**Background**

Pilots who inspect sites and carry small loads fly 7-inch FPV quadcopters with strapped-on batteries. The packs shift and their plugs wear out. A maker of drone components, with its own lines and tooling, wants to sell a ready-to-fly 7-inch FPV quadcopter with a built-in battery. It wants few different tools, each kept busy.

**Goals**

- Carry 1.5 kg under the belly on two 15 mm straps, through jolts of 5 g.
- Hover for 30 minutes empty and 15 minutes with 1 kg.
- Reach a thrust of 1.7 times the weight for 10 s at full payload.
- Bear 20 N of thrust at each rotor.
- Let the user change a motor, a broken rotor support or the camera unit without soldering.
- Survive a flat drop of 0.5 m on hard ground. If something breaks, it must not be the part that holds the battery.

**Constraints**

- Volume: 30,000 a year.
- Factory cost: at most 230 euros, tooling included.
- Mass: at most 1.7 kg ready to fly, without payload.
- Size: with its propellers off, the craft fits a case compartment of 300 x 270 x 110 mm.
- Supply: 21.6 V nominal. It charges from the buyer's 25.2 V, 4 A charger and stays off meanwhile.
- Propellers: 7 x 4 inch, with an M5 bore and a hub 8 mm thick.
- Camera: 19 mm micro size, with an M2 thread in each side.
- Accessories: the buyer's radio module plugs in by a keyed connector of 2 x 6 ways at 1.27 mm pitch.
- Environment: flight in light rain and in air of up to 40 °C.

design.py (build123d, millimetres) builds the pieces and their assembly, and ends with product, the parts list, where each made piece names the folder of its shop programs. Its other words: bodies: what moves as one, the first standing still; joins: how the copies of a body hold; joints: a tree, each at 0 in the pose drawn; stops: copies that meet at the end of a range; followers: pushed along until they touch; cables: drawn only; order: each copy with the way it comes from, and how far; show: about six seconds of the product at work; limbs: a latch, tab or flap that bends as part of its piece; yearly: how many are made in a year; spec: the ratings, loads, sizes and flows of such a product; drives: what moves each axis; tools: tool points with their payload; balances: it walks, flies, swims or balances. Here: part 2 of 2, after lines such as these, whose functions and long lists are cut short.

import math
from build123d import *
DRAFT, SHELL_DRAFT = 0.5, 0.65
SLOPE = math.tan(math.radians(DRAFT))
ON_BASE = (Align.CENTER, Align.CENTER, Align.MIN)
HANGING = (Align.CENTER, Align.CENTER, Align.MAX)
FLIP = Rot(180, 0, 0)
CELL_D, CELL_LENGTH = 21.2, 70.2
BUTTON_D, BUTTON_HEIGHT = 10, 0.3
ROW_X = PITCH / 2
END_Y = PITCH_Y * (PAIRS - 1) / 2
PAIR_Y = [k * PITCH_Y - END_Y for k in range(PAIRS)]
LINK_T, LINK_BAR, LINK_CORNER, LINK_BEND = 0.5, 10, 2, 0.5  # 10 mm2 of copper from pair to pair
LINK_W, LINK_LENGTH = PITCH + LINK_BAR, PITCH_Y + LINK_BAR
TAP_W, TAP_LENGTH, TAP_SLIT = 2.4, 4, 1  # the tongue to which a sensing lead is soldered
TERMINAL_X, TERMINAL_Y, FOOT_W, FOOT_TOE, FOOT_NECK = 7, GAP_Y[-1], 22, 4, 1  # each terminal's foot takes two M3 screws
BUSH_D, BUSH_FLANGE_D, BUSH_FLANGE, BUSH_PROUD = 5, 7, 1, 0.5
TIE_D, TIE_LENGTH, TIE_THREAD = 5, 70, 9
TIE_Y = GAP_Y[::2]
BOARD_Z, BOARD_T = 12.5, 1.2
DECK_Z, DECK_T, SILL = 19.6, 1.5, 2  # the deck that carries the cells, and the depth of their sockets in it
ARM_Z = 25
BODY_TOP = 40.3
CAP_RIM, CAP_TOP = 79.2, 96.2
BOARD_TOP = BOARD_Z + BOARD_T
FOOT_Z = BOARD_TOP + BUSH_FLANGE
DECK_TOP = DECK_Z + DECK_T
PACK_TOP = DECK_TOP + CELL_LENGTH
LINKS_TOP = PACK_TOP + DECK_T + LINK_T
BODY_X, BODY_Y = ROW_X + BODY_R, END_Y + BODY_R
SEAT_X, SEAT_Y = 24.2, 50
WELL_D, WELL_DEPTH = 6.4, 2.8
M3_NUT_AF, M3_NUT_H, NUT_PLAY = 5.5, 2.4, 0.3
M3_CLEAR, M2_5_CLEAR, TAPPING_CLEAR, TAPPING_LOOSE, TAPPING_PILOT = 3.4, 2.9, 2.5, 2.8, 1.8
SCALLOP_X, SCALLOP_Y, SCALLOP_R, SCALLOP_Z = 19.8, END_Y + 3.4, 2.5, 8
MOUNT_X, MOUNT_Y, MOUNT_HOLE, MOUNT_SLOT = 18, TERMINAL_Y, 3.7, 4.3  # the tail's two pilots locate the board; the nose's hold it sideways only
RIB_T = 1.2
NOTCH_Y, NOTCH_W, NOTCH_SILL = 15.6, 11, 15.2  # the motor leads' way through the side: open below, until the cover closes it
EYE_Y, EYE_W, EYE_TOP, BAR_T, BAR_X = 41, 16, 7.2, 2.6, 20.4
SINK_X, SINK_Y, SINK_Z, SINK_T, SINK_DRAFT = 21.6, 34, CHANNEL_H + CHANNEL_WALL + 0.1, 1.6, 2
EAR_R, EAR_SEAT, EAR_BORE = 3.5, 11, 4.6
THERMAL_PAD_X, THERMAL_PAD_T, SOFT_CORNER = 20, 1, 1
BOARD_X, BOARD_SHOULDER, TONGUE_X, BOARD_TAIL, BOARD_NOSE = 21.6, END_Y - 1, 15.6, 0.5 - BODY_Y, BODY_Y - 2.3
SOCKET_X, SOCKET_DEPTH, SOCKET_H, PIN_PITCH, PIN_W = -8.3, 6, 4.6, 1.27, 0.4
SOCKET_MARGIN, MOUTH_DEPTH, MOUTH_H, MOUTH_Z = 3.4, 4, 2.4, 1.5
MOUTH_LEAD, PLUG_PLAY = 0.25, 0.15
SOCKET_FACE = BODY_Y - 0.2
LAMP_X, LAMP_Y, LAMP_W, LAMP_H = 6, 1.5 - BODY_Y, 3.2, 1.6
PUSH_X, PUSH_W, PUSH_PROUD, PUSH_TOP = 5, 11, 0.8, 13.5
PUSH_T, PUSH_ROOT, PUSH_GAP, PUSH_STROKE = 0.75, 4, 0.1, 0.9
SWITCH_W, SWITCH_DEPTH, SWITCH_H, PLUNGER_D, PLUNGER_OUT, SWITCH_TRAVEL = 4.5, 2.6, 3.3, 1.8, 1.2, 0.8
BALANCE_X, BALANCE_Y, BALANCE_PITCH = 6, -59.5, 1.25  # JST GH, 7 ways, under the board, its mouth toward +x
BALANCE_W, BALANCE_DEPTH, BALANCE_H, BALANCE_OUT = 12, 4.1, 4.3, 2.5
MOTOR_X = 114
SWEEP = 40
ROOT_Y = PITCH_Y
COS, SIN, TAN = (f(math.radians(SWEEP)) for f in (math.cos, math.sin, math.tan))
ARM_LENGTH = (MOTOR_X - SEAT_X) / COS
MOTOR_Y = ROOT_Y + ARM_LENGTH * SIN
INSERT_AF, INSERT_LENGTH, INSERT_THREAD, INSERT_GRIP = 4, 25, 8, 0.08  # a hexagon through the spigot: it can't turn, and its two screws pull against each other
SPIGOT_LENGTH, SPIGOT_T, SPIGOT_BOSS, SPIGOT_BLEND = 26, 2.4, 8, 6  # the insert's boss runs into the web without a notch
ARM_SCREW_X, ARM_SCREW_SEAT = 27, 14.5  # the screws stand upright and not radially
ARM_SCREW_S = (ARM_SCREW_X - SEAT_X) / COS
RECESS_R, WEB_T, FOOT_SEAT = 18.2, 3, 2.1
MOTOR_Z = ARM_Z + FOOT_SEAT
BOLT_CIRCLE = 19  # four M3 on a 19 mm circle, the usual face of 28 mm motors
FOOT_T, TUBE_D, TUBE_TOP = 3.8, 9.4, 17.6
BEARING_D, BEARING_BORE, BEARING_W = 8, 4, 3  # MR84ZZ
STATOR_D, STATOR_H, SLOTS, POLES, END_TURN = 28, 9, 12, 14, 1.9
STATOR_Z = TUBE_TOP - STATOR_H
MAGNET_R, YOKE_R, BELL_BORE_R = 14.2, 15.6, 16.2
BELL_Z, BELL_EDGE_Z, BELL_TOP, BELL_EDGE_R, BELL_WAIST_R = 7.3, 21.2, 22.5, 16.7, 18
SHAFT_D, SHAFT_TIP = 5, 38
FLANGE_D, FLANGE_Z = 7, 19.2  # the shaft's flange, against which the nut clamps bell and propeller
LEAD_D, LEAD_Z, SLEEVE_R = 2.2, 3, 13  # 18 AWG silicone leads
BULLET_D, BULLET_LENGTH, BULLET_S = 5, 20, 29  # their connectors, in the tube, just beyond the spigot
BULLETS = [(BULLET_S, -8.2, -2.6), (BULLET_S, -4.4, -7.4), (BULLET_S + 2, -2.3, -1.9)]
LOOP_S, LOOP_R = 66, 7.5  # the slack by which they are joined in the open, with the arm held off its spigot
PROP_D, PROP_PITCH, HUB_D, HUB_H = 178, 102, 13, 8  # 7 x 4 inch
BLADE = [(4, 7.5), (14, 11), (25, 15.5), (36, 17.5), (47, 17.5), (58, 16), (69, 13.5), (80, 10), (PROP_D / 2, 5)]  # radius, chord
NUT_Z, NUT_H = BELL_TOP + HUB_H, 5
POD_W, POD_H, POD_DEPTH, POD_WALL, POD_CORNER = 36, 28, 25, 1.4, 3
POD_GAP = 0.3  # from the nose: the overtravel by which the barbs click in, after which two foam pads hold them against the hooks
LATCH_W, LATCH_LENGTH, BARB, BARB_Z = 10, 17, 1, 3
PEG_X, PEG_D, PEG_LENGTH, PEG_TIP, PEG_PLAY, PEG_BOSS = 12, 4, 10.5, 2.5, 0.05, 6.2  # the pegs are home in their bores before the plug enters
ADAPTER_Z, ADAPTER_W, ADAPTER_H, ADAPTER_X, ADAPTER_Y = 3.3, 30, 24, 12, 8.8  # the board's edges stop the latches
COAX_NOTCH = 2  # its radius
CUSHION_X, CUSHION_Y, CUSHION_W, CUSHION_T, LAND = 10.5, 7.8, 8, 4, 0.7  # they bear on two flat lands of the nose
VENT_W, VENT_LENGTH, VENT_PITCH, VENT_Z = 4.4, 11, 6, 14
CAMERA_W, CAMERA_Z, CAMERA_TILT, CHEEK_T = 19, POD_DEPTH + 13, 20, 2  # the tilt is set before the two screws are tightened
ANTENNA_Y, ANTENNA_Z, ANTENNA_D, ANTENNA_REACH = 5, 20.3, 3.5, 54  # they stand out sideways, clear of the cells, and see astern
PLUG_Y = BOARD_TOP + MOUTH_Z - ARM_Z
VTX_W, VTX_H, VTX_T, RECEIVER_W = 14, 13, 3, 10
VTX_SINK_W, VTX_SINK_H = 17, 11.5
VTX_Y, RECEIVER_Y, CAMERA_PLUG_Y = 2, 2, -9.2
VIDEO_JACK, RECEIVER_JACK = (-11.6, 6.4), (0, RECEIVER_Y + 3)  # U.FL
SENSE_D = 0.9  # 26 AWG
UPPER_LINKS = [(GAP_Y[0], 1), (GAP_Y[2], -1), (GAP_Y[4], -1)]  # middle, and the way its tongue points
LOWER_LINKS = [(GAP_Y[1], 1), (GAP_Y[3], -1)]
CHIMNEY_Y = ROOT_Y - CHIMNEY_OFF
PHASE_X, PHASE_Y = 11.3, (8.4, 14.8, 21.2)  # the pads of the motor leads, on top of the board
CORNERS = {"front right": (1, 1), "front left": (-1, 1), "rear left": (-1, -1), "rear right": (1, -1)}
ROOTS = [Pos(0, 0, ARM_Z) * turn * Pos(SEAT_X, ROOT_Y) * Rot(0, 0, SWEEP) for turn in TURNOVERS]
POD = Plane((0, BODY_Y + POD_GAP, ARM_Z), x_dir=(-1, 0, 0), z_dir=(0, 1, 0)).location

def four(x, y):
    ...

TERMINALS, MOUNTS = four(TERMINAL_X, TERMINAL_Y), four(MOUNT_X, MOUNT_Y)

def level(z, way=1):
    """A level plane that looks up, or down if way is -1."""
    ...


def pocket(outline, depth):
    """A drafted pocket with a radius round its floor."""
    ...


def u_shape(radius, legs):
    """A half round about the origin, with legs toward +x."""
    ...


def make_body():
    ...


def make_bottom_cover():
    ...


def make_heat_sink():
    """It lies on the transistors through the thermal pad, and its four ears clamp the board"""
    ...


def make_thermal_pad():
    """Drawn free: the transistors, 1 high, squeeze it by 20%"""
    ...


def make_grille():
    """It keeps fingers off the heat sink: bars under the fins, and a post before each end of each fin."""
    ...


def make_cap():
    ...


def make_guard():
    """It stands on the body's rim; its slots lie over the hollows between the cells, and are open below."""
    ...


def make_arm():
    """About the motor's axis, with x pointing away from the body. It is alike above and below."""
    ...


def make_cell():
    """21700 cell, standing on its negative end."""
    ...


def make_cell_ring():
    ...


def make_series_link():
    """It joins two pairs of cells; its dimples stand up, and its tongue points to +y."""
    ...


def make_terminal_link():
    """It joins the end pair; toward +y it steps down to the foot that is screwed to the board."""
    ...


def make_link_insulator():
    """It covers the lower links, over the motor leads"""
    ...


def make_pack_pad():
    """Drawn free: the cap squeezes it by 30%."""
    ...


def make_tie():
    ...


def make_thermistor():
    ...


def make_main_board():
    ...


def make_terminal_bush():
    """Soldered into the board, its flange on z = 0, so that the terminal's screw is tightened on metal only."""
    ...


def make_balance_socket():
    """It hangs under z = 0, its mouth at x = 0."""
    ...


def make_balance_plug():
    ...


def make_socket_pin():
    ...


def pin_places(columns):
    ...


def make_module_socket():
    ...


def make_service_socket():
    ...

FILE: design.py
def make_charge_lamp():
    """Side-looking LED, its lens toward -y."""
    with BuildPart() as lamp:
        Box(LAMP_W, 1.2, LAMP_H, align=(Align.CENTER, Align.MIN, Align.MIN))
        with BuildSketch():
            Circle(LAMP_W / 2 - 0.2)
            Rectangle(LAMP_W, LAMP_W, align=(Align.CENTER, Align.MIN), mode=Mode.SUBTRACT)
        extrude(amount=LAMP_H)
    return lamp.part


def make_power_switch():
    """Side-push switch, hanging under z = 0, its front at y = 0."""
    with BuildPart() as case:
        Box(SWITCH_W, SWITCH_DEPTH, SWITCH_H, align=(Align.CENTER, Align.MIN, Align.MAX))
        with Locations(Plane.XZ * Pos(0, -SWITCH_H / 2)):
            Cylinder(PLUNGER_D / 2 + 0.05, 1.5 + SWITCH_TRAVEL, align=HANGING, mode=Mode.SUBTRACT)
    return case.part


def make_switch_plunger():
    with BuildPart() as plunger:
        with Locations(Plane.XZ * Pos(0, -SWITCH_H / 2, -1.5)):
            Cylinder(PLUNGER_D / 2, 1.5 + PLUNGER_OUT, align=ON_BASE)
    return plunger.part


# Motor 2809, bought whole

def make_motor_base():
    with BuildPart() as base:
        with BuildSketch():
            for angle in (45, -45):
                SlotCenterToCenter(BOLT_CIRCLE, 6, rotation=angle)
            Circle(6.5)
            with PolarLocations(BOLT_CIRCLE / 2, 4, 45):
                Circle(1.5, mode=Mode.SUBTRACT)
        extrude(amount=FOOT_T)
        Cylinder(TUBE_D / 2, TUBE_TOP, align=ON_BASE)
        Cylinder(BEARING_D / 2 - 0.5, TUBE_TOP, align=ON_BASE, mode=Mode.SUBTRACT)
        Cylinder(BEARING_D / 2, 2 + BEARING_W, align=ON_BASE, mode=Mode.SUBTRACT)
        with Locations((0, 0, TUBE_TOP)):
            Cylinder(BEARING_D / 2, BEARING_W, align=HANGING, mode=Mode.SUBTRACT)
    return base.part


def make_motor_bearing():
    with BuildPart() as bearing:
        Cylinder(BEARING_D / 2, BEARING_W, align=ON_BASE)
        Cylinder(BEARING_BORE / 2, BEARING_W, align=ON_BASE, mode=Mode.SUBTRACT)
        for z in (0, BEARING_W - 0.2):
            with BuildSketch(level(z)):
                Circle(BEARING_D / 2 - 0.6)
                Circle(BEARING_BORE / 2 + 0.6, mode=Mode.SUBTRACT)
            extrude(amount=0.2, mode=Mode.SUBTRACT)
    return bearing.part


def make_motor_stator():
    with BuildPart() as stator:
        with BuildSketch(level(STATOR_Z)):
            Circle(STATOR_D / 2)
            Circle(STATOR_D / 2 - 0.9, mode=Mode.SUBTRACT)
            with PolarLocations(STATOR_D / 2, SLOTS, 180 / SLOTS):
                Rectangle(3, 1.6, mode=Mode.SUBTRACT)
            with PolarLocations(10, SLOTS):
                Rectangle(7, 1.8)
            Circle(7)
            Circle(TUBE_D / 2, mode=Mode.SUBTRACT)
        extrude(amount=STATOR_H)
    return stator.part


def make_motor_winding():
    """Twelve coils, the ring of their connections, and the sleeve from which the three leads start."""
    with BuildPart() as winding:
        with BuildSketch(Plane.YZ.offset(7.6), mode=Mode.PRIVATE) as turns:
            with Locations((0, STATOR_Z + STATOR_H / 2)):
                SlotOverall(STATOR_H + 2 * END_TURN, 3.9, rotation=90)
                Rectangle(1.8, STATOR_H, mode=Mode.SUBTRACT)
        coil = extrude(turns.sketch, amount=5, mode=Mode.PRIVATE)
        with PolarLocations(0, SLOTS):
            add(coil)
        with BuildSketch(level(STATOR_Z - END_TURN + 0.4)):
            Circle(9)
            Circle(7.3, mode=Mode.SUBTRACT)
        extrude(amount=1)
        with BuildSketch(Plane.XZ):
            Polygon((-9.9, LEAD_Z - 1.5), (-9.9, FOOT_T), (-SLEEVE_R, FOOT_T), (-SLEEVE_R, LEAD_Z - 1.5), align=None)
        extrude(amount=3.4, both=True)
        with Locations((-10.6, 0, LEAD_Z)):
            Cylinder(0.6, STATOR_Z - LEAD_Z - 1, align=ON_BASE)
    return winding.part


def make_motor_magnets():
    """Fourteen magnets in their steel ring."""
    with BuildPart() as ring:
        with BuildSketch(level(STATOR_Z - 0.5)):
            Circle(BELL_BORE_R)
            Circle(MAGNET_R, mode=Mode.SUBTRACT)
            with PolarLocations(YOKE_R - 1, POLES):
                Rectangle(2, 1.2, mode=Mode.SUBTRACT)
        extrude(amount=STATOR_H + 1)
    return ring.part


def make_motor_bell():
    under = STATOR_Z + STATOR_H + END_TURN + 0.4
    with BuildPart() as bell:
        with BuildSketch(Plane.XZ):
            with BuildLine():
                Polyline((BELL_EDGE_R, BELL_Z), (BELL_BORE_R, BELL_Z), (BELL_BORE_R, under), (4.7, under), (4, FLANGE_Z), (SHAFT_D / 2, FLANGE_Z), (SHAFT_D / 2, BELL_TOP), (HUB_D / 2, BELL_TOP))
                TangentArc((HUB_D / 2, BELL_TOP), (BELL_EDGE_R, BELL_EDGE_Z), tangent=(1, -0.08))
                ThreePointArc((BELL_EDGE_R, BELL_EDGE_Z), (BELL_WAIST_R, (BELL_Z + BELL_EDGE_Z) / 2), (BELL_EDGE_R, BELL_Z))
            make_face()
        revolve(axis=Axis.Z)
        # six cooling windows between spokes
        with BuildSketch(level(under)) as windows:
            Circle(14.6)
            Circle(7, mode=Mode.SUBTRACT)
            with PolarLocations(11, 6):
                Rectangle(10, 2.6, mode=Mode.SUBTRACT)
            fillet(windows.vertices(), 1.2)
        extrude(amount=4, mode=Mode.SUBTRACT)
    return bell.part


def make_motor_shaft():
    """With the collar screw that keeps it in its bearings."""
    journal = BEARING_BORE / 2 - 0.02
    with BuildPart() as shaft:
        with BuildSketch(Plane.XZ):
            Polygon((0, 0.4), (2.6, 0.4), (2.6, 1.95), (journal, 1.95), (journal, TUBE_TOP + 0.05), (SHAFT_D / 2, TUBE_TOP + 0.05),
                    (FLANGE_D / 2, FLANGE_Z - 1), (FLANGE_D / 2, FLANGE_Z), (SHAFT_D / 2, FLANGE_Z), (SHAFT_D / 2, SHAFT_TIP - 1.6), (2.2, SHAFT_TIP - 1.3), (2.1, SHAFT_TIP), (0, SHAFT_TIP), align=None)
        revolve(axis=Axis.Z)
    return shaft.part


def make_lead_connector():
    """A mated pair of 3.5 mm bullets in their sleeves, along x."""
    r = BULLET_D / 2
    with BuildPart() as pair:
        with BuildSketch():
            half = [(0, 0), (0, r - 1), (2, r), (BULLET_LENGTH / 2 - 0.3, r)]
            Polygon(*[(BULLET_LENGTH - x, y) for x, y in half], (BULLET_LENGTH / 2, r - 0.3), *half[::-1], align=None)
        revolve(axis=Axis.X)
    return pair.part


def blade_section(radius, chord):
    angle = min(math.degrees(math.atan(PROP_PITCH / (2 * math.pi * radius))), 22)
    thick = 0.7 + 10 / radius
    with BuildSketch(Plane.XZ.offset(-radius)) as section:
        with Locations(Location((0, HUB_H / 2), -angle)):
            Ellipse(chord / 2, thick / 2)
    return section.sketch


def make_propeller_ccw():
    """Two blades along y; it lifts when it turns anticlockwise. Fitted for flight"""
    with BuildPart() as prop:
        Cylinder(HUB_D / 2, HUB_H, align=ON_BASE)
        blade = loft([blade_section(radius, chord) for radius, chord in BLADE])
        add(blade.rotate(Axis.Z, 180))
        Cylinder(SHAFT_D / 2 + 0.05, HUB_H, align=ON_BASE, mode=Mode.SUBTRACT)
    return prop.part


def make_propeller_cw():
    with BuildPart() as prop:
        mirror(make_propeller_ccw(), about=Plane.YZ)
    return prop.part


def make_propeller_nut():
    """M5 flanged locknut, 8 across flats."""
    with BuildPart() as nut:
        with BuildSketch():
            RegularPolygon(4, 6, major_radius=False, rotation=30)
        extrude(amount=NUT_H)
        with BuildSketch(Plane.XZ):
            Polygon((0, 0), (4.7, 0), (4.7, 3.7), (3.9, 4.2), (3, NUT_H), (0, NUT_H), align=None)
        revolve(axis=Axis.Z, mode=Mode.INTERSECT)
        Cone(5.25, 4.9, 0.6, align=ON_BASE)
        Cylinder(SHAFT_D / 2, NUT_H, align=ON_BASE, mode=Mode.SUBTRACT)
    return nut.part


# Camera module

ADAPTER_HOLES = four(ADAPTER_X, ADAPTER_Y)[::2]
CUSHIONS = four(CUSHION_X, CUSHION_Y)[1::2]
ADAPTER_FRONT = ADAPTER_Z + BOARD_T
PEG_NOTCH = PEG_BOSS + 0.2
ANTENNA_X = POD_W / 2 - SLOPE * (ANTENNA_Z - 3)


def pod_vents(reach):
    """The slots through the housing's top, over the transmitter's heat sink, as far out as reach."""
    start = POD_H / 2 - POD_WALL - 0.5
    with BuildPart() as slots:
        with BuildSketch(Plane.XZ.offset(-start)):
            with Locations((0, VENT_Z)):
                with GridLocations(VENT_PITCH, 1, 3, 1):
                    SlotOverall(VENT_LENGTH, VENT_W, rotation=90)
        extrude(amount=start - reach)
    return slots.part


def make_camera_housing():
    inside = POD_DEPTH - POD_WALL
    side = POD_W / 2
    with BuildPart() as housing:
        with BuildSketch():
            RectangleRounded(POD_W, POD_H, POD_CORNER)
        extrude(amount=POD_DEPTH, taper=DRAFT)
        with BuildSketch(mode=Mode.PRIVATE) as mouth:
            RectangleRounded(POD_W - 2 * POD_WALL, POD_H - 2 * POD_WALL, POD_CORNER - POD_WALL)
        add(pocket(mouth.sketch, inside), mode=Mode.SUBTRACT)
        # a latch in each side wall: barb and slits
        with BuildSketch(Plane.XZ):
            Polygon((side - 0.5, 0), (side, 0), (side + BARB, BARB_Z - 0.6), (side + BARB, BARB_Z), (side - 0.5, BARB_Z), align=None)
            mirror(about=Plane.YZ)
        extrude(amount=LATCH_W / 2 - 0.5, both=True)
        with BuildSketch():
            with GridLocations(POD_W - POD_WALL, LATCH_W + 1, 2, 2):
                Rectangle(POD_WALL + 1, 1.15)
        extrude(amount=LATCH_LENGTH, taper=DRAFT, mode=Mode.SUBTRACT)
        # cheeks for the camera
        with BuildSketch(Plane.YZ):
            with BuildLine():
                Polyline((-6, CAMERA_Z), (-11, POD_DEPTH), (11, POD_DEPTH), (6, CAMERA_Z))
                ThreePointArc((6, CAMERA_Z), (0, CAMERA_Z + 4.5), (-6, CAMERA_Z))
            make_face()
        cheeks = extrude(amount=side, both=True, mode=Mode.PRIVATE)
        with BuildSketch(level(POD_DEPTH)):
            with GridLocations(CAMERA_W + CHEEK_T - 2 * SLOPE * (CAMERA_Z - POD_DEPTH), 1, 2, 1):
                Rectangle(CHEEK_T, POD_H)
        add(cheeks & extrude(amount=CAMERA_Z, taper=DRAFT, mode=Mode.PRIVATE))
        with Locations(Plane.YZ * Pos(0, CAMERA_Z)):
            Cylinder(1.1, POD_W, mode=Mode.SUBTRACT)
        # bosses for the body's pegs, which also pilot the adapter board; one bore is a slot, which lets the nylon swell
        with Locations((PEG_X, 0, LAND + 0.1), (-PEG_X, 0, LAND + 0.1)):
            Cone(PEG_BOSS / 2, PEG_BOSS / 2 + inside * SLOPE, inside - LAND, align=ON_BASE)
            Cone(PEG_D / 2 + 0.7, PEG_D / 2 - 0.1, 0.8, align=ON_BASE, mode=Mode.SUBTRACT)
        bore = PEG_D + 2 * PEG_PLAY
        with BuildSketch():
            with Locations((PEG_X, 0)):
                Circle(bore / 2)
            with Locations((-PEG_X, 0)):
                SlotOverall(bore + 0.4, bore)
        extrude(amount=inside + 0.3, taper=DRAFT, mode=Mode.SUBTRACT)
        # two bosses for the adapter board's screws, and two ribs that back it behind the cushions
        with Locations(*[(x, y, ADAPTER_FRONT) for x, y in ADAPTER_HOLES]):
            Cone(2.1, 2.28, inside - ADAPTER_FRONT, align=ON_BASE)
        with BuildSketch(level(ADAPTER_FRONT)):
            with Locations(*ADAPTER_HOLES):
                Circle(TAPPING_PILOT / 2)
        extrude(amount=9, taper=DRAFT, mode=Mode.SUBTRACT)
        with BuildSketch(level(inside, -1)):
            with Locations(*four(ADAPTER_X, POD_H / 2 - POD_WALL - 0.6)[::2]):
                Rectangle(RIB_T + 0.2, 2.6)
        extrude(amount=inside - ADAPTER_FRONT, taper=DRAFT)
        # the camera lead's hole, vents in front, above and below, and the antennas' holes
        with BuildSketch(level(inside)):
            with Locations((0, CAMERA_PLUG_Y + 2), (0, 7)):
                SlotOverall(10, 4)
        extrude(amount=POD_WALL, mode=Mode.SUBTRACT)
        vents = add(pod_vents(POD_H / 2), mode=Mode.SUBTRACT)
        mirror(vents, about=Plane.XZ, mode=Mode.SUBTRACT)
        with Locations(*[Plane.YZ.offset(way * side) * Pos(ANTENNA_Y, ANTENNA_Z) for way in (1, -1)]):
            Cylinder(ANTENNA_D / 2, 2 * POD_WALL + 1, mode=Mode.SUBTRACT)
    return housing.part


def make_adapter_board():
    with BuildPart() as board:
        with BuildSketch():
            Rectangle(ADAPTER_W, ADAPTER_H)
            with Locations(*ADAPTER_HOLES):
                Circle(TAPPING_CLEAR / 2, mode=Mode.SUBTRACT)
            with PolarLocations(PEG_X, 2):
                add(u_shape(PEG_NOTCH / 2, PEG_NOTCH), mode=Mode.SUBTRACT)
            with Locations((0, ADAPTER_H / 2)):
                Circle(COAX_NOTCH, mode=Mode.SUBTRACT)
        extrude(amount=BOARD_T)
    return board.part


def make_module_cushion():
    """Drawn free: the body's nose squeezes it by 26%."""
    with BuildPart() as cushion:
        with BuildSketch():
            RectangleRounded(CUSHION_W, CUSHION_W, SOFT_CORNER)
        extrude(amount=CUSHION_T)
    return cushion.part


def make_module_plug():
    """Upright plug for the 12-way socket, hanging under z = 0; its nose floats on its contacts."""
    field, length = 6 * PIN_PITCH, ADAPTER_Z + POD_GAP + BODY_Y - SOCKET_FACE + MOUTH_DEPTH - 0.6
    with BuildPart() as plug:
        Box(field + 0.8 - 2 * PLUG_PLAY, MOUTH_H - 2 * PLUG_PLAY, length, align=HANGING)
        chamfer(plug.edges().group_by(Axis.Z)[0], 0.15)
        Box(field + 2, MOUTH_H + 1.2, ADAPTER_Z - 0.5, align=HANGING)
        with Locations((0, SOCKET_H - 1.1 - MOUTH_Z, 0)):
            Box(field - 1.4, 0.6, length - 1, align=HANGING)
        with Locations((0, 0, -length)):
            with GridLocations(PIN_PITCH, PIN_PITCH, 6, 2):
                Box(PIN_W + 0.05, PIN_W + 0.05, MOUTH_DEPTH - 0.5, align=ON_BASE, mode=Mode.SUBTRACT)
    return plug.part


def make_video_transmitter():
    with BuildPart() as module:
        Box(VTX_W, VTX_H, 1, align=ON_BASE)
        Box(11, 11, VTX_T, align=ON_BASE)
    return module.part


def make_transmitter_sink():
    """Seven fins along y, which stand upright between the housing's vents."""
    with BuildPart() as sink:
        Box(VTX_SINK_W, VTX_SINK_W, 1.5, align=ON_BASE)
        with GridLocations((VTX_SINK_W - 0.8) / 6, 1, 7, 1):
            Box(0.8, VTX_SINK_W, VTX_SINK_H, align=ON_BASE)
    return sink.part


def make_receiver():
    with BuildPart() as module:
        Box(RECEIVER_W, RECEIVER_W, 1, align=HANGING)
        with Locations((0, RECEIVER_JACK[1] - RECEIVER_Y)):
            Cylinder(1.3, 3, align=HANGING)  # U.FL, with its plug
        with Locations((0, -1.5)):
            Box(5, 5, 2, align=HANGING)
    return module.part


def antenna_stalk(tip):
    """Along z from the housing's wall, which sits in the groove of its rubber foot; tip: the outline's end, as (radius, z)."""
    r, groove = ANTENNA_D / 2, POD_WALL + 0.1
    with BuildPart() as stalk:
        with BuildSketch(Plane.XZ):
            Polygon((0, -groove - 1.3), (r - 0.3, -groove - 1.3), (r + 0.4, -groove - 0.2), (r + 0.4, -groove), (r, -groove), (r, 0), (3, 0), (3, 2), (r, 4), *tip, (0, tip[-1][1]), align=None)
        revolve(axis=Axis.Z)
    return stalk.part


def make_antenna():
    """The video antenna; its head stands upright, along y."""
    middle = ANTENNA_REACH - 5
    with BuildPart() as antenna:
        with Locations(Plane.XZ * Pos(0, middle)):
            Cylinder(5, 12)
        fillet(antenna.edges().filter_by(GeomType.CIRCLE), 1.5)
        add(antenna_stalk([(ANTENNA_D / 2, middle)]))
    return antenna.part


def make_control_antenna():
    with BuildPart() as antenna:
        add(antenna_stalk([(ANTENNA_D / 2, 6), (2.3, 7), (2.3, ANTENNA_REACH - 1), (1.5, ANTENNA_REACH)]))
    return antenna.part


def make_camera():
    """19 mm micro camera, looking along z from its screws' axis."""
    with BuildPart() as camera:
        with Locations((0, 0, -3)):
            Box(CAMERA_W - 0.6, CAMERA_W, 12)
        fillet(camera.edges().filter_by(Axis.Z), 2)
        with Locations(Plane.YZ):
            Cylinder(2.5, CAMERA_W)
        with BuildSketch(Plane.XZ):
            Polygon((0, 3), (6, 3), (6, 6), (7, 6.5), (7, 11), (5.5, 11), (5, 10.3), (0, 11), align=None)
        revolve(axis=Axis.Z)
        with Locations(Plane.YZ.offset(CAMERA_W / 2 - 2.5), Plane.YZ.offset(2.5 - CAMERA_W / 2)):
            Cylinder(1, 5, mode=Mode.SUBTRACT)
    return camera.part


# Standard parts

def screw(d, length, head, recess):
    """head: its outline from the bearing face up, as (radius, z); recess: what is sunk into its top."""
    with BuildPart() as part:
        with BuildSketch(Plane.XZ):
            Polygon((0, -length), (0.38 * d, -length), (d / 2, 0.12 * d - length), (d / 2, 0), *head[:2], (0, head[1][1]), align=None)
            with BuildLine():
                crown = RadiusArc(head[1], head[2], -head[0][0] * 1.1)
                Polyline(crown @ 1, (0, head[2][1]), (0, head[1][1]), crown @ 0)
            make_face()
        revolve(axis=Axis.Z)
        with BuildSketch(level(head[2][1])):
            if recess:
                RegularPolygon(recess / 2, 6, major_radius=False)
            else:
                Rectangle(d, 0.24 * d)
                Rectangle(0.24 * d, d)
        extrude(amount=-0.55 * head[2][1], mode=Mode.SUBTRACT)
    return part.part


def pan_screw(d, length, head_d, head_h):
    return screw(d, length, [(head_d / 2, 0), (head_d / 2, 0.45 * head_h), (0.29 * head_d, head_h)], 0)


def make_frame_screw():
    return screw(3, 8, [(2.85, 0), (2.85, 0.25), (1.25, 1.65)], 2)


def make_arm_screw():
    return pan_screw(2.5, 8, 5, 2.1)


def make_camera_screw():
    return pan_screw(2, 5, 4, 1.6)


def make_tapping_screw():
    return pan_screw(2.2, 9.5, 4.2, 1.8)


def make_insert():
    with BuildPart() as insert:
        with BuildSketch():
            RegularPolygon(INSERT_AF / 2, 6, major_radius=False)
        extrude(amount=INSERT_LENGTH / 2, both=True)
        with Locations(*[(0, 0, way * (INSERT_LENGTH - INSERT_THREAD) / 2) for way in (1, -1)]):
            Cylinder(1.25, INSERT_THREAD, mode=Mode.SUBTRACT)
    return insert.part


def make_terminal_nut():
    with BuildPart() as nut:
        with BuildSketch():
            RegularPolygon(M3_NUT_AF / 2, 6, major_radius=False, rotation=30)
            Circle(1.5, mode=Mode.SUBTRACT)
        extrude(amount=M3_NUT_H)
    return nut.part


HEADINGS = [sy * (90 - sx * (90 - SWEEP)) for sx, sy in CORNERS.values()]
AXES = [Pos(x, y, MOTOR_Z) for x, y in four(MOTOR_X, MOTOR_Y)]
STATORS = [axis * Rot(0, 0, heading) for axis, heading in zip(AXES, HEADINGS)]
TUBES = [place * Pos(-ARM_LENGTH, 0, -FOOT_SEAT) for place in STATORS]
CELLS = [Pos(x, y, DECK_TOP) if k % 2 == 0 else Pos(x, y, PACK_TOP) * FLIP for k, y in enumerate(PAIR_Y) for x in (-ROW_X, ROW_X)]
ARM_SCREWS = [Pos(x, y, ARM_Z) * turn for x, y in four(ARM_SCREW_X, ROOT_Y + ARM_SCREW_S * SIN) for turn in (Rot(0, 0, 0), FLIP)]
PROBE_OFF = (CELL_D / 2 + 1.1) / math.sqrt(2)
PROBE = (ROW_X - PROBE_OFF, PAIR_Y[2] - PROBE_OFF, 52)
SWITCH_Y = PUSH_T + PUSH_GAP + PLUNGER_OUT - BODY_Y - PUSH_PROUD
MODULE_SOCKETS = [Pos(SOCKET_X, -SOCKET_FACE, BOARD_TOP), Pos(0, SOCKET_FACE, BOARD_TOP) * Rot(0, 0, 180)]
SERVICE_SOCKET = Pos(SOCKET_X, -SOCKET_FACE, BOARD_Z) * Rot(0, 180, 0)
BALANCE = Pos(BALANCE_X, BALANCE_Y, BOARD_Z)
LINKS = [*[Pos(0, y, LINKS_TOP) * Rot(0, 180, 90 - 90 * way) for y, way in UPPER_LINKS], *[Pos(0, y, DECK_Z - LINK_T) * Rot(0, 0, 90 - 90 * way) for y, way in LOWER_LINKS]]
ANTENNAS = [POD * Pos(way * ANTENNA_X, ANTENNA_Y, ANTENNA_Z) * Rot(0, 90 * way, 0) for way in (1, -1)]
CAMERA = POD * Pos(0, 0, CAMERA_Z) * Rot(-CAMERA_TILT, 0, 0)
CHEEK_X = CAMERA_W / 2 + CHEEK_T - 2 * SLOPE * (CAMERA_Z - POD_DEPTH)

if __name__ == "__main__":
    arm, cell, cell_ring, series_link, terminal_link = make_arm(), make_cell(), make_cell_ring(), make_series_link(), make_terminal_link()
    pack_pad, tie, insulator, module_socket, insert = make_pack_pad(), make_tie(), make_link_insulator(), make_module_socket(), make_insert()
    base, bearing, stator, winding = make_motor_base(), make_motor_bearing(), make_motor_stator(), make_motor_winding()
    magnets, bell, shaft, nut = make_motor_magnets(), make_motor_bell(), make_motor_shaft(), make_propeller_nut()
    propeller_ccw, propeller_cw, socket_pin = make_propeller_ccw(), make_propeller_cw(), make_socket_pin()
    frame_screw, arm_screw, tapping_screw, camera_screw = make_frame_screw(), make_arm_screw(), make_tapping_screw(), make_camera_screw()
    bush, terminal_nut, cushion, lead_connector = make_terminal_bush(), make_terminal_nut(), make_module_cushion(), make_lead_connector()
    assembly = Compound(children=[
        Pos(0, 0, 0) * make_body(),  # Body-1
        Pos(0, 0, 0) * make_bottom_cover(),  # Bottom cover-1
        Pos(0, 0, 0) * make_cap(),  # Cap-1
        Pos(0, 0, 0) * make_guard(),  # Guard-1
        Pos(0, 0, 0) * make_grille(),  # Grille-1
        *[root * Pos(ARM_LENGTH, 0) * arm for root in ROOTS],  # Arm
        *[root * Pos(ARM_SCREW_S, 0) * insert for root in ROOTS],  # Insert
        *[place * Pos(0, 0, ARM_SCREW_SEAT) * arm_screw for place in ARM_SCREWS],  # Arm screw
        *[Pos(x, y, SCALLOP_Z) * FLIP * tapping_screw for x, y in four(SCALLOP_X, SCALLOP_Y)],  # Cover screw
        *[place * cell for place in CELLS],  # Cell
        *[place * Pos(0, 0, CELL_LENGTH - BUTTON_HEIGHT) * cell_ring for place in CELLS],  # Cell ring
        *[place * series_link for place in LINKS],  # Series link
        *[Pos(0, -way * END_Y, DECK_Z - LINK_T) * Rot(0, 0, 90 - 90 * way) * terminal_link for way in (1, -1)],  # Terminal link
        *[Pos(x, 0, DECK_Z - LINK_T - BUTTON_HEIGHT) * insulator for x in (-ROW_X, ROW_X)],  # Link insulator
        *[Pos(x, y, FOOT_Z + LINK_T) * terminal_nut for x, y in TERMINALS],  # Terminal nut
        *[Pos(x, y, BOARD_TOP) * bush for x, y in TERMINALS],  # Terminal bush
        *[Pos(x, y, BOARD_Z - BUSH_PROUD) * FLIP * frame_screw for x, y in TERMINALS],  # Terminal screw
        *[Pos(x, 0, LINKS_TOP) * pack_pad for x in (-ROW_X, ROW_X)],  # Pack pad
        Pos(*PROBE) * make_thermistor(),  # Thermistor-1
        *[Pos(0, y, DECK_TOP) * tie for y in TIE_Y],  # Tie
        *[place * frame_screw for y in TIE_Y for place in (Pos(0, y, DECK_Z) * FLIP, Pos(0, y, CAP_TOP - WELL_DEPTH))],  # Tie screw
        Pos(0, 0, BOARD_Z) * make_main_board(),  # Main board-1
        *[place * module_socket for place in MODULE_SOCKETS],  # Module socket
        *[place * hole * socket_pin for place in MODULE_SOCKETS for hole in pin_places(6)],  # Module socket pin
        SERVICE_SOCKET * make_service_socket(),  # Service socket-1
        *[SERVICE_SOCKET * hole * socket_pin for hole in pin_places(8)],  # Service socket pin
        Pos(LAMP_X, LAMP_Y, BOARD_TOP) * make_charge_lamp(),  # Charge lamp-1
        Pos(PUSH_X, SWITCH_Y, BOARD_Z) * make_power_switch(),  # Power switch-1
        Pos(PUSH_X, SWITCH_Y, BOARD_Z) * make_switch_plunger(),  # Switch plunger-1
        BALANCE * make_balance_socket(),  # Balance socket-1
        BALANCE * make_balance_plug(),  # Balance plug-1
        Pos(0, 0, 0) * make_heat_sink(),  # Heat sink-1
        Pos(0, 0, SINK_Z + SINK_T) * make_thermal_pad(),  # Thermal pad-1
        *[Pos(x, y, EAR_SEAT) * FLIP * tapping_screw for x, y in MOUNTS],  # Board screw
        *[place * base for place in STATORS],  # Motor base
        *[place * Pos(0, 0, z) * bearing for place in STATORS for z in (2, TUBE_TOP - BEARING_W)],  # Motor bearing
        *[place * stator for place in STATORS],  # Motor stator
        *[place * winding for place in STATORS],  # Motor winding
        *[axis * magnets for axis in AXES],  # Motor magnets
        *[axis * bell for axis in AXES],  # Motor bell
        *[axis * shaft for axis in AXES],  # Motor shaft
        *[place * hole * Pos(0, 0, -2 * FOOT_SEAT) * FLIP * frame_screw for place in STATORS for hole in PolarLocations(BOLT_CIRCLE / 2, 4, 45).locations],  # Motor screw
        *[tube * Pos(s, sx * sy * across, z) * lead_connector for tube, (sx, sy) in zip(TUBES, CORNERS.values()) for s, across, z in BULLETS],  # Lead connector
        *[axis * Pos(0, 0, BELL_TOP) * propeller_ccw for axis in AXES[::2]],  # Propeller CCW
        *[axis * Pos(0, 0, BELL_TOP) * propeller_cw for axis in AXES[1::2]],  # Propeller CW
        *[axis * Pos(0, 0, NUT_Z) * nut for axis in AXES],  # Propeller nut
        POD * make_camera_housing(),  # Camera housing-1

        POD * Pos(0, 0, ADAPTER_Z) * make_adapter_board(),  # Adapter board-1
        POD * Pos(0, PLUG_Y, ADAPTER_Z) * make_module_plug(),  # Module plug-1
        POD * Pos(0, VTX_Y, ADAPTER_FRONT) * make_video_transmitter(),  # Video transmitter-1
        POD * Pos(0, RECEIVER_Y, ADAPTER_Z) * make_receiver(),  # Receiver-1
        POD * Pos(0, VTX_Y, ADAPTER_FRONT + VTX_T) * make_transmitter_sink(),  # Transmitter sink-1
        *[POD * Pos(x, y, ADAPTER_Z - CUSHION_T) * cushion for x, y in CUSHIONS],  # Module cushion
        ANTENNAS[0] * make_antenna(),  # Antenna-1
        ANTENNAS[1] * make_control_antenna(),  # Control antenna-1
        *[POD * Pos(x, y, ADAPTER_Z) * FLIP * tapping_screw for x, y in ADAPTER_HOLES],  # Adapter screw
        CAMERA * make_camera(),  # Camera-1
        *[CAMERA * Pos(way * CHEEK_X, 0) * Rot(0, 90 * way, 0) * camera_screw for way in (1, -1)],  # Camera screw
    ])


def copies(name, *numbers):
    return [f"{name}-{n}" for n in numbers]


def first(name, count):
    return copies(name, *range(1, count + 1))


def spot(place, *point):
    return [round(v, 2) for v in (place * Pos(*point)).position]


def phase_leads(sx, sy, k):
    """From the winding's sleeve round a loop to a connector; from there under the spigot and through the body's notch to its pad on the board."""
    tube, along, low = TUBES[0], (-COS, -SIN, 0), DECK_Z - 2
    side, shift, (s, across, z) = (k - 1) * (LEAD_D + 0.2), 1.5 * (LEAD_D + 0.4), BULLETS[k]
    turns = [n * math.pi / 3 for n in range(7)]
    loop = [(spot(tube, LOOP_S - LOOP_R * math.sin(a), side + shift * (1 - a / math.pi), -LOOP_R * math.cos(a)),
             spot(Rot(0, 0, SWEEP), -LOOP_R * math.cos(a), -shift / math.pi, LOOP_R * math.sin(a))) for a in turns]
    motor = [(spot(tube, ARM_LENGTH - SLEEVE_R, side, FOOT_SEAT + LEAD_Z - 0.4), along), *loop, (spot(tube, s + BULLET_LENGTH, across, z), along)]
    notch = (SEAT_X - 2.5, NOTCH_Y + (k - 1) * 2.9, low)
    slant = (notch[1] - PHASE_Y[k]) / (notch[0] - PHASE_X)
    board = [(spot(tube, s, across, z), along), (spot(tube, SPIGOT_LENGTH - 1, min(across, -2.7), min(z, -2.6)), along), (spot(tube, 4, side - SPIGOT_BOSS / 2 - 3.6, low + 1.6 - ARM_Z), along),
             (notch, (-1, -0.2 - slant / 2, -0.25)), ((PHASE_X, PHASE_Y[k], BOARD_TOP + 0.7), (-1, -slant, -0.2))]
    return [lead(LEAD_D, "black rubber", *[[(sx * x, sy * y, height) for x, y, height in step] for step in way]) for way in (motor, board)]


def sense_lead(place, link):
    """The lead at that place of the balance plug: from a series link's tongue or, without a link, the thermistor's twin lead. They run three abreast and two high."""
    aft, a, b, low = (0, -1, 0), place // 2 - 1, place % 2 - 0.5, FOOT_Z + 1.4
    if link is None:
        start = [(PROBE, DOWN)]
    elif link < len(UPPER_LINKS):
        (y, way), z, edge = UPPER_LINKS[link], LINKS_TOP + SENSE_D / 2, LINK_LENGTH / 2
        start = [((0, y + way * (edge - TAP_LENGTH / 2), z), (0, way, 0)), ((0, y + way * edge, z), (0, way, 0)), ((0, y + way * (edge + 4), z - 4), DOWN)]
    else:
        x, y, z = spot(LINKS[link], 0, (LINK_LENGTH - TAP_LENGTH) / 2, -SENSE_D / 2)
        start = [((x, y, z), aft), ((0, y - 8, low + b), aft)]
    if start[-1][1] == DOWN:
        chimney = math.copysign(CHIMNEY_Y, start[-1][0][1])
        start += [((a, chimney - b, z), DOWN) for z in (BODY_TOP + 2, DECK_Z + 0.4)] + [((a, chimney - 4, low + b), aft)]
    gap = (FOOT_W / 2 + MOUNT_X - 2.7) / 2
    return lead(SENSE_D, "white rubber", *start, ((a, -ROOT_Y - 3, low + b), aft), ((gap / 2 + a, -35 + a / 2, low + b), (1, -0.7, 0)), ((gap + a, 2 - MOUNT_Y, low + b + 1), aft),
                ((gap + a, -1.5 - MOUNT_Y, low + b + 1), aft), ((MOUNT_X + 0.8 + a, -54.4 - b, BOARD_TOP - 0.6), (0, -0.35, -1)),
                ((TONGUE_X + (a + b) / 2, -57.8 - (a + b) / 2, BOARD_Z - 3.2 - 0.7 * (a - b)), (-1, -0.7, 0)),
                (spot(BALANCE, BALANCE_OUT, (2 - place if place else 2.5) * BALANCE_PITCH, -1.5), (-1, 0, 0)))


def camera_loop():
    """One turn of slack in the camera's lead, under the transmitter's heat sink."""
    radius, rise, turns = 5.5, 3.2, [n * math.pi / 3 for n in range(7)]
    return [((radius * (1 - math.cos(a)), rise * a / math.tau - 10.9, 16 + radius * math.sin(a)), (radius * math.sin(a), rise / math.tau, radius * math.cos(a))) for a in turns]


def pod_lead(d, finish, *way):
    """A lead in the camera module, given in its axes."""
    return lead(d, finish, *[(spot(POD, *point), spot(Location((0, 0, 0), POD.orientation), *direction)) for point, direction in way])


def lead(d, finish, *way):
    return {"d": d, "finish": finish, "through": [["frame", list(point), list(direction)] for point, direction in way]}


PUSH_ANGLE = round(math.degrees(math.atan(PUSH_STROKE / (PUSH_TOP - PUSH_ROOT))), 1)  # the switch makes at 0.25, and has gone 0.65 of its 0.8 there
THRUST = 20  # N, the rating of each arm: a propeller gives 18 at full throttle, 23,000 rpm and 31 A
STRAP_PULL = 40  # N, the rating of each strap eye: half of the payload at 5 g, in case two eyes carry it all
UP, DOWN, AHEAD = [0, 0, 1], [0, 0, -1], [0, 1, 0]
CHASSIS = {"material": "PA6-GF30", "finish": "#343a44 plastic"}
MOTOR = "brushless outrunner motor 2809 1250 rpm/V 25.2 V 40 A"
SOCKET = "keyed socket 2 x {}, 1.27 pitch, side entry, 1.5 A a pin"
SWITCH = "side-push switch 4.5 x 3.3 with overtravel, 1.6 N, 32 V 50 mA"
ROTOR_PARTS = ("Motor shaft", "Motor bell", "Motor magnets")
PROPELLERS = ["Propeller CCW-1", "Propeller CW-1", "Propeller CCW-2", "Propeller CW-2"]
ON_BOARD = ["Module socket-1", "Module socket-2", "Service socket-1", "Balance socket-1", "Charge lamp-1", "Power switch-1", *first("Terminal bush", 4)]
ON_ADAPTER = ["Module plug-1", "Video transmitter-1", "Receiver-1"]
LINKED = {"Series link-1": (1, 2, 3, 4), "Series link-2": (5, 6, 7, 8), "Series link-3": (9, 10, 11, 12), "Series link-4": (3, 4, 5, 6),
          "Series link-5": (7, 8, 9, 10), "Terminal link-1": (1, 2), "Terminal link-2": (11, 12)}
LOWER = ["Series link-4", "Series link-5", "Terminal link-1", "Terminal link-2"]


def spin(*turns):
    """Degrees for each rotor, each in its own sense."""
    return {f"{name} rotor": sx * sy * 360 * n for (name, (sx, sy)), n in zip(CORNERS.items(), turns)}


def cell_steps(n, place):
    return [{"group": f"cell {n}", "steps": [{"put": [f"Cell-{n}"]}, {"put": [f"Cell ring-{n}"], "from": UP if place.position.Z < PACK_TOP - 1 else DOWN, "travel": 10}]},
            {"put": [f"@cell {n}"], "from": UP, "travel": 75}]


def arm_steps(n, heading):
    motor = [f"{name}-{n}" for name in ("Motor base", "Motor stator", "Motor winding", *ROTOR_PARTS)] + copies("Motor bearing", 2 * n - 1, 2 * n)
    out = [math.cos(math.radians(heading)), math.sin(math.radians(heading)), 0]
    return [{"group": f"arm {n}", "steps": [{"put": [f"Arm-{n}"]},
                                           {"put": copies("Lead connector", *range(3 * n - 2, 3 * n + 1)), "from": [-v for v in out], "travel": 110},  # each pair is joined before the arm goes on
                                           {"put": motor, "from": UP, "travel": 20},
                                           {"put": copies("Motor screw", *range(4 * n - 3, 4 * n + 1)), "from": DOWN, "travel": 20}]},
            {"put": [f"@arm {n}"], "from": out, "travel": 50}]


product = {
    "name": "7-inch FPV quadcopter with built-in battery",
    "yearly": 30000,
    "pieces": {
        "Body": {"folder": "body", **CHASSIS},
        "Cap": {"folder": "cap", **CHASSIS},
        "Guard": {"folder": "guard", **CHASSIS},
        "Grille": {"folder": "grille", **CHASSIS},
        "Arm": {"folder": "arm", **CHASSIS},
        "Bottom cover": {"folder": "bottom_cover", **CHASSIS, "material": "PA6"},
        "Camera housing": {"folder": "camera_housing", **CHASSIS, "material": "PA6"},
        "Main board": {"folder": "main_board", "material": "FR4", "finish": "#b9b48c plastic"},
        "Adapter board": {"folder": "adapter_board", "material": "FR4", "finish": "green plastic"},
        "Heat sink": {"folder": "heat_sink", "material": "aluminium A380", "finish": "aluminium"},
        "Thermal pad": {"folder": "thermal_pad", "material": "silicone", "finish": "grey rubber"},  # soft gap filler, 3 W/mK, insulating
        "Series link": {"folder": "series_link", "material": "copper", "finish": "nickel"},
        "Terminal link": {"folder": "terminal_link", "material": "copper", "finish": "nickel"},
        "Link insulator": {"folder": "link_insulator", "material": "card", "finish": "#4d6b52 card"},  # insulating fibre paper
        "Module cushion": {"folder": "module_cushion", "material": "foam", "finish": "black foam"},  # firm polyurethane, 0.1 MPa at a quarter: 12 N for the two
        "Cell ring": {"folder": "cell_ring", "material": "card", "finish": "#4d6b52 card"},  # insulating fibre paper
        "Pack pad": {"folder": "pack_pad", "material": "foam", "finish": "black foam"},
        "Cell": {"bought": "lithium-ion cell 21700, 3.6 V 4.5 Ah 45 A", "material": "steel DC01", "finish": "#7fbf6a plastic", "grams": 69},
        "Thermistor": {"bought": "NTC thermistor 10k, epoxy bead with leads", "finish": "black plastic", "grams": 0.05},
        # The black of ties, motor bases and bells is anodising, and the socket pins are gold-plated
        "Tie": {"bought": "round standoff M3 x 70, female at both ends", "material": "aluminium 6061-T6", "finish": "#16181c paint", "grams": 3.4,
                "threads": [{"male": False, "d": 3, "pitch": 0.5, "from": [0, 0, z], "to": [0, 0, z + way * TIE_THREAD]} for z, way in ((0, 1), (TIE_LENGTH, -1))]},
        "Module socket": {"bought": SOCKET.format(6), "finish": "#4a505a plastic", "grams": 0.3},
        "Module socket pin": {"bought": SOCKET.format(6), "finish": "brass", "grams": 0.01},
        "Service socket": {"bought": SOCKET.format(8), "finish": "#4a505a plastic", "grams": 0.35},
        "Service socket pin": {"bought": SOCKET.format(8), "finish": "brass", "grams": 0.01},
        "Charge lamp": {"bought": "side-looking LED 3.2 x 1.6, green, 20 mA", "finish": "#45e05a plastic", "grams": 0.02},
        "Power switch": {"bought": SWITCH, "finish": "steel", "grams": 0.1},
        "Switch plunger": {"bought": SWITCH, "finish": "black plastic", "grams": 0.01},
        "Terminal bush": {"bought": "solder-in power bush for M3, tinned, 60 A", "material": "brass C360", "finish": "tin", "grams": 0.4},
        "Balance socket": {"bought": "JST GH socket, 7 ways, side entry, 1 A", "finish": "white plastic", "grams": 0.3},
        "Balance plug": {"bought": "JST GH plug, 7 ways, latching, 1 A", "finish": "white plastic", "grams": 0.15},
        "Lead connector": {"bought": "bullet connector pair 3.5 mm in heat-shrink sleeves, 60 A", "finish": "black plastic", "grams": 1.3},
        "Motor base": {"bought": MOTOR, "material": "aluminium 7075-T6", "finish": "#16181c paint", "grams": 4,
                       "threads": [{"male": False, "d": 3, "pitch": 0.5, "from": spot(hole, 0, 0, 0), "to": spot(hole, 0, 0, FOOT_T)} for hole in PolarLocations(BOLT_CIRCLE / 2, 4, 45).locations]},
        "Motor bearing": {"bought": MOTOR, "finish": "steel", "grams": 0.6},
        "Motor stator": {"bought": MOTOR, "finish": "blackened steel", "grams": 18},
        "Motor winding": {"bought": MOTOR, "finish": "copper", "grams": 12},
        "Motor magnets": {"bought": MOTOR, "finish": "steel", "grams": 13},
        "Motor bell": {"bought": MOTOR, "material": "aluminium 7075-T6", "finish": "#16181c paint", "grams": 8},
        "Motor shaft": {"bought": MOTOR, "finish": "steel", "grams": 4, "threads": [{"male": True, "d": 5, "pitch": 0.8, "from": [0, 0, SHAFT_TIP], "to": [0, 0, NUT_Z - 4]}]},
        "Propeller CCW": {"bought": "propeller 7 x 4, two blades, anticlockwise", "material": "PC", "finish": "clear", "grams": 5.5},
        "Propeller CW": {"bought": "propeller 7 x 4, two blades, clockwise", "material": "PC", "finish": "clear", "grams": 5.5},
        "Propeller nut": {"bought": "flanged nylon-insert locknut M5, low form", "finish": "blackened steel", "grams": 1.3,
                          "threads": [{"male": False, "d": 5, "pitch": 0.8, "from": [0, 0, 0], "to": [0, 0, NUT_H]}]},
        "Module plug": {"bought": "keyed floating plug 2 x 6, 1.27 pitch, upright, 1.5 A a pin", "finish": "black plastic", "grams": 0.4},
        "Video transmitter": {"bought": "5.8 GHz video transmitter module 14 x 13, 5 V 2.5 W", "finish": "steel", "grams": 1.5},
        "Transmitter sink": {"bought": "heat sink 17 x 17 x 11.5, 23 K/W in still air", "material": "aluminium 6063-T6", "finish": "aluminium", "grams": 3.7},
        "Receiver": {"bought": "2.4 GHz receiver module 10 x 10 with U.FL socket, 5 V 0.5 W", "finish": "black plastic", "grams": 0.5},
        "Antenna": {"bought": "5.8 GHz antenna on a push-in stalk, with U.FL lead", "material": "TPE", "finish": "black rubber", "grams": 2.5},
        "Control antenna": {"bought": "2.4 GHz sleeve dipole antenna with push-in foot and U.FL lead", "material": "TPE", "finish": "black rubber", "grams": 1.5},
        "Camera": {"bought": "FPV camera 19 x 19, 1200 TVL, 5 V 0.7 W", "finish": "black plastic", "grams": 9.5,
                   "threads": [{"male": False, "d": 2, "pitch": 0.4, "from": [way * CAMERA_W / 2, 0, 0], "to": [way * (CAMERA_W / 2 - 5), 0, 0]} for way in (1, -1)]},
        "Insert": {"bought": "hexagon standoff M2.5 x 25, 4 across flats, female at both ends", "material": "brass C360", "finish": "brass", "grams": 2.3,
                   "threads": [{"male": False, "d": 2.5, "pitch": 0.45, "from": [0, 0, way * INSERT_LENGTH / 2], "to": [0, 0, way * (INSERT_LENGTH / 2 - INSERT_THREAD)]} for way in (1, -1)]},
        "Terminal nut": {"bought": "ISO4032 M3"},
        # All machine screws go in with medium threadlocker
        "Arm screw": {"bought": "ISO7045 M2.5x8", "finish": "blackened steel"},
        "Tie screw": {"bought": "ISO7380 M3x8", "finish": "blackened steel"},
        "Terminal screw": {"bought": "ISO7380 M3x8"},
        "Motor screw": {"bought": "ISO7380 M3x8", "finish": "blackened steel"},
        "Camera screw": {"bought": "ISO7045 M2x5", "finish": "blackened steel"},
        "Cover screw": {"bought": "TAPPING 2.2x9.5"},
        "Board screw": {"bought": "TAPPING 2.2x9.5"},
        "Adapter screw": {"bought": "TAPPING 2.2x9.5"},
    },
    "bodies": {"frame": ["Body-1"], "plunger": ["Switch plunger-1"],
               **{f"{name} rotor": [*[f"{part}-{n}" for part in (*ROTOR_PARTS, "Propeller nut")], PROPELLERS[n - 1]] for n, name in enumerate(CORNERS, 1)}},
    "joins": [
        *[[insert, "Body-1", "press"] for insert in first("Insert", 4)],
        *[[f"Cell ring-{n}", f"Cell-{n}", "glue"] for n in range(1, 13)],  # self-adhesive
        *[[cell, "Body-1", "glue"] for cell in first("Cell", 12)],  # a bead of polyurethane all round each socket; a drop of it also stops each chimney
        *[[link, cell, "weld"] for link, cells in LINKED.items() for cell in copies("Cell", *cells)],  # by laser, in the dimples
        *[[strip, link, "glue"] for strip in first("Link insulator", 2) for link in LOWER[:2]],  # self-adhesive
        ["Thermal pad-1", "Heat sink-1", "glue"],  # self-adhesive
        ["Guard-1", "Body-1", "glue"],  # the cells' polyurethane, here and in the cover's channel
        ["Grille-1", "Bottom cover-1", "glue"],
        ["Balance plug-1", "Balance socket-1", "press"],
        *[[part, "Main board-1", "solder"] for part in ON_BOARD],
        *[[part, "Adapter board-1", "solder"] for part in ON_ADAPTER],
        *[[pad, link, "glue"] for pad in first("Pack pad", 2) for link in first("Series link", 3)],  # self-adhesive
        ["Thermistor-1", "Cell-6", "glue"],
        ["Transmitter sink-1", "Video transmitter-1", "glue"],  # thermal adhesive
        *[[cushion, "Adapter board-1", "glue"] for cushion in first("Module cushion", 2)],  # self-adhesive
        *[[antenna, "Camera housing-1", "snap"] for antenna in ("Antenna-1", "Control antenna-1")],
        ["Camera housing-1", "Body-1", "snap"],
    ],
    "joints": [
        *[{"name": f"{name} rotor", "type": "hinge", "on": "frame", "moves": f"{name} rotor", "at": spot(axis, 0, 0, 0), "axis": UP} for name, axis in zip(CORNERS, AXES)],
        {"name": "power button", "type": "slide", "on": "frame", "moves": "plunger", "at": [PUSH_X, SWITCH_Y, BOARD_Z - SWITCH_H / 2], "axis": AHEAD, "range": [0, SWITCH_TRAVEL]},
    ],
    "limbs": [{"name": "push tab", "of": "Bottom cover-1", "box": [[PUSH_X - PUSH_W / 2 - 0.3, -BODY_Y - 2, PUSH_ROOT], [PUSH_X + PUSH_W / 2 + 0.3, 1 - BODY_Y, PUSH_TOP + 0.1]],
               "at": [PUSH_X, PUSH_T / 2 - PUSH_PROUD - BODY_Y, PUSH_ROOT], "axis": [-1, 0, 0], "range": [0, PUSH_ANGLE]}],
    "stops": [{"joint": "push tab", "at": PUSH_ANGLE, "between": ["push tab", "Main board-1"]}],
    "followers": [{"joint": "power button", "between": ["Switch plunger-1", "push tab"], "toward": -1}],
    # 7.6 mN m an ampere: 20 A steady, 40 A peak; 27,000 rpm idle at 21.6 V
    "drives": [{"joint": f"{name} rotor", "by": [f"Motor stator-{n}", f"Motor magnets-{n}"], "rated": 0.15, "peak": 0.3, "speed": 162000} for n, name in enumerate(CORNERS, 1)],
    "tools": [{"on": "Bottom cover-1", "at": [0, 0, 0], "payload_kg": 1.5}],  # on two 15 mm straps through the cover's eyes, below the arms
    "balances": True,
    # Rails: the pack, 21.6 V, 90 A (6S2P, 9 Ah), by its two terminal links, each screwed to two bushes in the main board,
    #   through two 60 A fuses side by side, and switched in its return by four transistors;
    #   from it 10 V, 0.3 A for the gates and 5 V, 2 A for the two module sockets, each behind a 2 A resettable fuse (LMR51430 each);
    #   from 5 V, 3.3 V, 0.4 A for the logic (TLV75733); 3.3 V, 10 mA for the pack's keeper, from the cell monitor.
    #   Charging: 25.2 V, 4 A from an isolated charger by the service socket, through a 5 A fuse and two transistors back to back, on the pack's side of the switch, which stays open.
    # Each motor: its own six-transistor bridge (CSD18540Q5B, DRV8300, STM32F051), 20 A steady, 40 A peak, by three 18 AWG leads with bullets in its arm.
    #   It has no encoder and no brake: the drive reads the back-EMF and brakes by the windings.
    #   Each bridge has a shunt and an INA180, by which its own processor holds the 40 A, and the flight processor holds the sum to 80 A steady and 90 A for 10 s.
    # Cells: monitor BQ76930, by five 26 AWG leads from the series links and the thermistor's twin lead, all in the balance plug.
    # Two inertial sensors, barometer, lamp and power button stand on the main board; on the button the keeper opens the pack's switch, which cuts the drives.
    #   The board is screwed fast to the deck, so that the pack's mass steadies the sensors; the flight processor filters out the rotors' frequencies.
    # Camera module: 5 V, 0.75 A and the serial lines by its plug; a three-core lead to the camera, a coaxial lead to each antenna.
    #   The transmitter is held at 25 mW until the craft is armed.
    "cables": [
        *[part for sx, sy in CORNERS.values() for k in range(3) for part in phase_leads(sx, sy, k)],
        *[sense_lead(place, link) for place, link in enumerate((None, 0, 3, 1, 4, 2))],
        # The camera's and the transmitter's leads are long enough to be plugged with the adapter board outside the housing
        pod_lead(1.6, "red rubber", ((0, CAMERA_PLUG_Y, ADAPTER_FRONT + 3), UP), *camera_loop(), ((0, CAMERA_PLUG_Y + 2, POD_DEPTH - 1), (0, 0.15, 1)), ((0, -4.9, CAMERA_Z - 7.8), (0, 0.35, 1))),
        pod_lead(1.1, "black rubber", ((ANTENNA_X - 2.8, ANTENNA_Y, ANTENNA_Z), (-1, 0, 0)), ((7, 2.5, 20.8), (-1, -1, 0)), ((0, -2, 20.8), (-1, 0, 0)), ((-6.5, 2, 20.8), (-1, 1.2, 0)),
                 ((-11.5, 8, 18), (-0.6, 0.5, -0.7)), ((-13.5, 9, 12), DOWN), ((*VIDEO_JACK, ADAPTER_FRONT + 2.2), (0.5, -0.7, -0.5))),
        pod_lead(1.1, "black rubber", ((2.8 - ANTENNA_X, ANTENNA_Y, ANTENNA_Z), (1, 0, 0)), ((-6, 8, 22.2), (1, 0.6, 0)), ((0, 11.6, 17), DOWN),
                 ((0, 11.6, ADAPTER_FRONT + 0.4), DOWN), ((0, RECEIVER_JACK[1] + 2.6, ADAPTER_Z - 2.4), (0, -1, 0)), ((0, RECEIVER_JACK[1] + 1.3, ADAPTER_Z - 2.4), (0, -1, 0))),
    ],
    "order": [
        {"put": ["Body-1"]},
        {"put": first("Insert", 4), "from": UP, "travel": 30},
        {"put": first("Tie", 3), "from": UP, "travel": 25},
        {"put": copies("Tie screw", 1, 3, 5), "from": DOWN, "travel": 20},
        *[step for n, place in enumerate(CELLS, 1) for step in cell_steps(n, place)],  # the body is the cells' holder
        {"put": ["Thermistor-1"], "from": UP, "travel": 50},
        {"put": first("Series link", 3), "from": UP, "travel": 10},
        {"put": first("Terminal nut", 4), "from": DOWN, "travel": 15},  # with the body turned over; the terminals' feet then shut them in
        {"put": LOWER, "from": DOWN, "travel": 15},  # then the sensing leads go up the chimneys and are soldered to the tongues, their plug hanging below
        {"put": first("Link insulator", 2), "from": DOWN, "travel": 15},
        {"put": first("Pack pad", 2), "from": UP, "travel": 10},
        {"put": ["Guard-1"], "from": UP, "travel": 60},
        {"put": ["Cap-1"], "from": UP, "travel": 25},
        {"put": copies("Tie screw", 2, 4, 6), "from": UP, "travel": 15},
        {"group": "board", "steps": [  # the twelve short motor leads are soldered on here, on the bench
            {"put": ["Main board-1"]},
            {"put": [*first("Module socket", 2), *first("Module socket pin", 24), "Charge lamp-1", *first("Terminal bush", 4)], "from": UP, "travel": 10},
            {"put": ["Service socket-1", *first("Service socket pin", 16), "Balance socket-1", "Power switch-1", "Switch plunger-1"], "from": DOWN, "travel": 10}]},
        {"put": ["@board"], "from": DOWN, "travel": 20},  # its motor leads rise into the open notches; nothing is soldered in place
        {"put": copies("Terminal screw", 3, 4), "from": DOWN, "travel": 15},
        {"put": copies("Terminal screw", 1, 2), "from": DOWN, "travel": 15},
        {"group": "heat sink", "steps": [{"put": ["Heat sink-1"]}, {"put": ["Thermal pad-1"], "from": UP, "travel": 10}]},
        {"put": ["@heat sink"], "from": DOWN, "travel": 20},
        {"put": first("Board screw", 4), "from": DOWN, "travel": 15},
        {"put": ["Balance plug-1"], "path": [[4, 0, 0], [0, 0, -20]]},
        *[step for n, heading in enumerate(HEADINGS, 1) for step in arm_steps(n, heading)],
        {"put": copies("Arm screw", 1, 3, 5, 7), "from": UP, "travel": 15},
        {"put": copies("Arm screw", 2, 4, 6, 8), "from": DOWN, "travel": 15},
        {"group": "cover", "steps": [{"put": ["Bottom cover-1"]}, {"put": ["Grille-1"], "from": DOWN, "travel": 15}]},
        {"put": ["@cover"], "from": DOWN, "travel": 20},
        {"put": first("Cover screw", 4), "from": DOWN, "travel": 20},
        {"group": "camera module", "steps": [
            {"put": ["Camera housing-1"]},
            {"put": ["Antenna-1"], "from": [-1, 0, 0], "travel": 10},
            {"put": ["Control antenna-1"], "from": [1, 0, 0], "travel": 10},
            {"group": "adapter", "steps": [
                {"put": ["Adapter board-1"]},
                {"put": ["Video transmitter-1"], "from": AHEAD, "travel": 10},
                {"put": ["Transmitter sink-1"], "from": AHEAD, "travel": 10},
                {"put": ["Module plug-1", "Receiver-1", *first("Module cushion", 2)], "from": [0, -1, 0], "travel": 10}]},
            {"put": ["@adapter"], "from": [0, -1, 0], "travel": 25},  # the receiver's lead is plugged afterwards, from behind
            {"put": first("Adapter screw", 2), "from": [0, -1, 0], "travel": 15},
            {"put": ["Camera-1"], "from": AHEAD, "travel": 25},
            {"put": ["Camera screw-1"], "from": [-1, 0, 0], "travel": 15},
            {"put": ["Camera screw-2"], "from": [1, 0, 0], "travel": 15}]},
        {"put": ["@camera module"], "from": AHEAD, "travel": 20},
        {"put": PROPELLERS, "from": UP, "travel": 20},
        {"put": first("Propeller nut", 4), "from": UP, "travel": 12},
    ],
    "show": [
        {"move": {"push tab": PUSH_ANGLE}, "seconds": 0.3},
        {"move": {"push tab": 0}, "light": True, "seconds": 0.3},
        {"move": spin(1, 1, 1, 1), "seconds": 1.2},  # armed, idling
        {"move": spin(6, 6, 6, 6), "seconds": 1.6, "steady": True},  # climb
        {"move": spin(9, 9, 11, 11), "seconds": 1.3, "steady": True},  # the rear pair leads: nose down
        {"move": spin(14, 12, 16, 14), "seconds": 1.3, "steady": True},  # one diagonal leads: yaw
    ],
    "spec": {"grams": 1470, "volts": 21.6,
             "loads": [{"on": f"Arm-{n}", "newtons": THRUST, "way": UP, "at": spot(axis, 0, 0, -2 * FOOT_SEAT)} for n, axis in enumerate(AXES, 1)]
             + [{"on": "Bottom cover-1", "newtons": STRAP_PULL, "way": DOWN, "at": [x, y, BAR_T]} for x, y in four(BAR_X, EYE_Y)[::2]]},
}
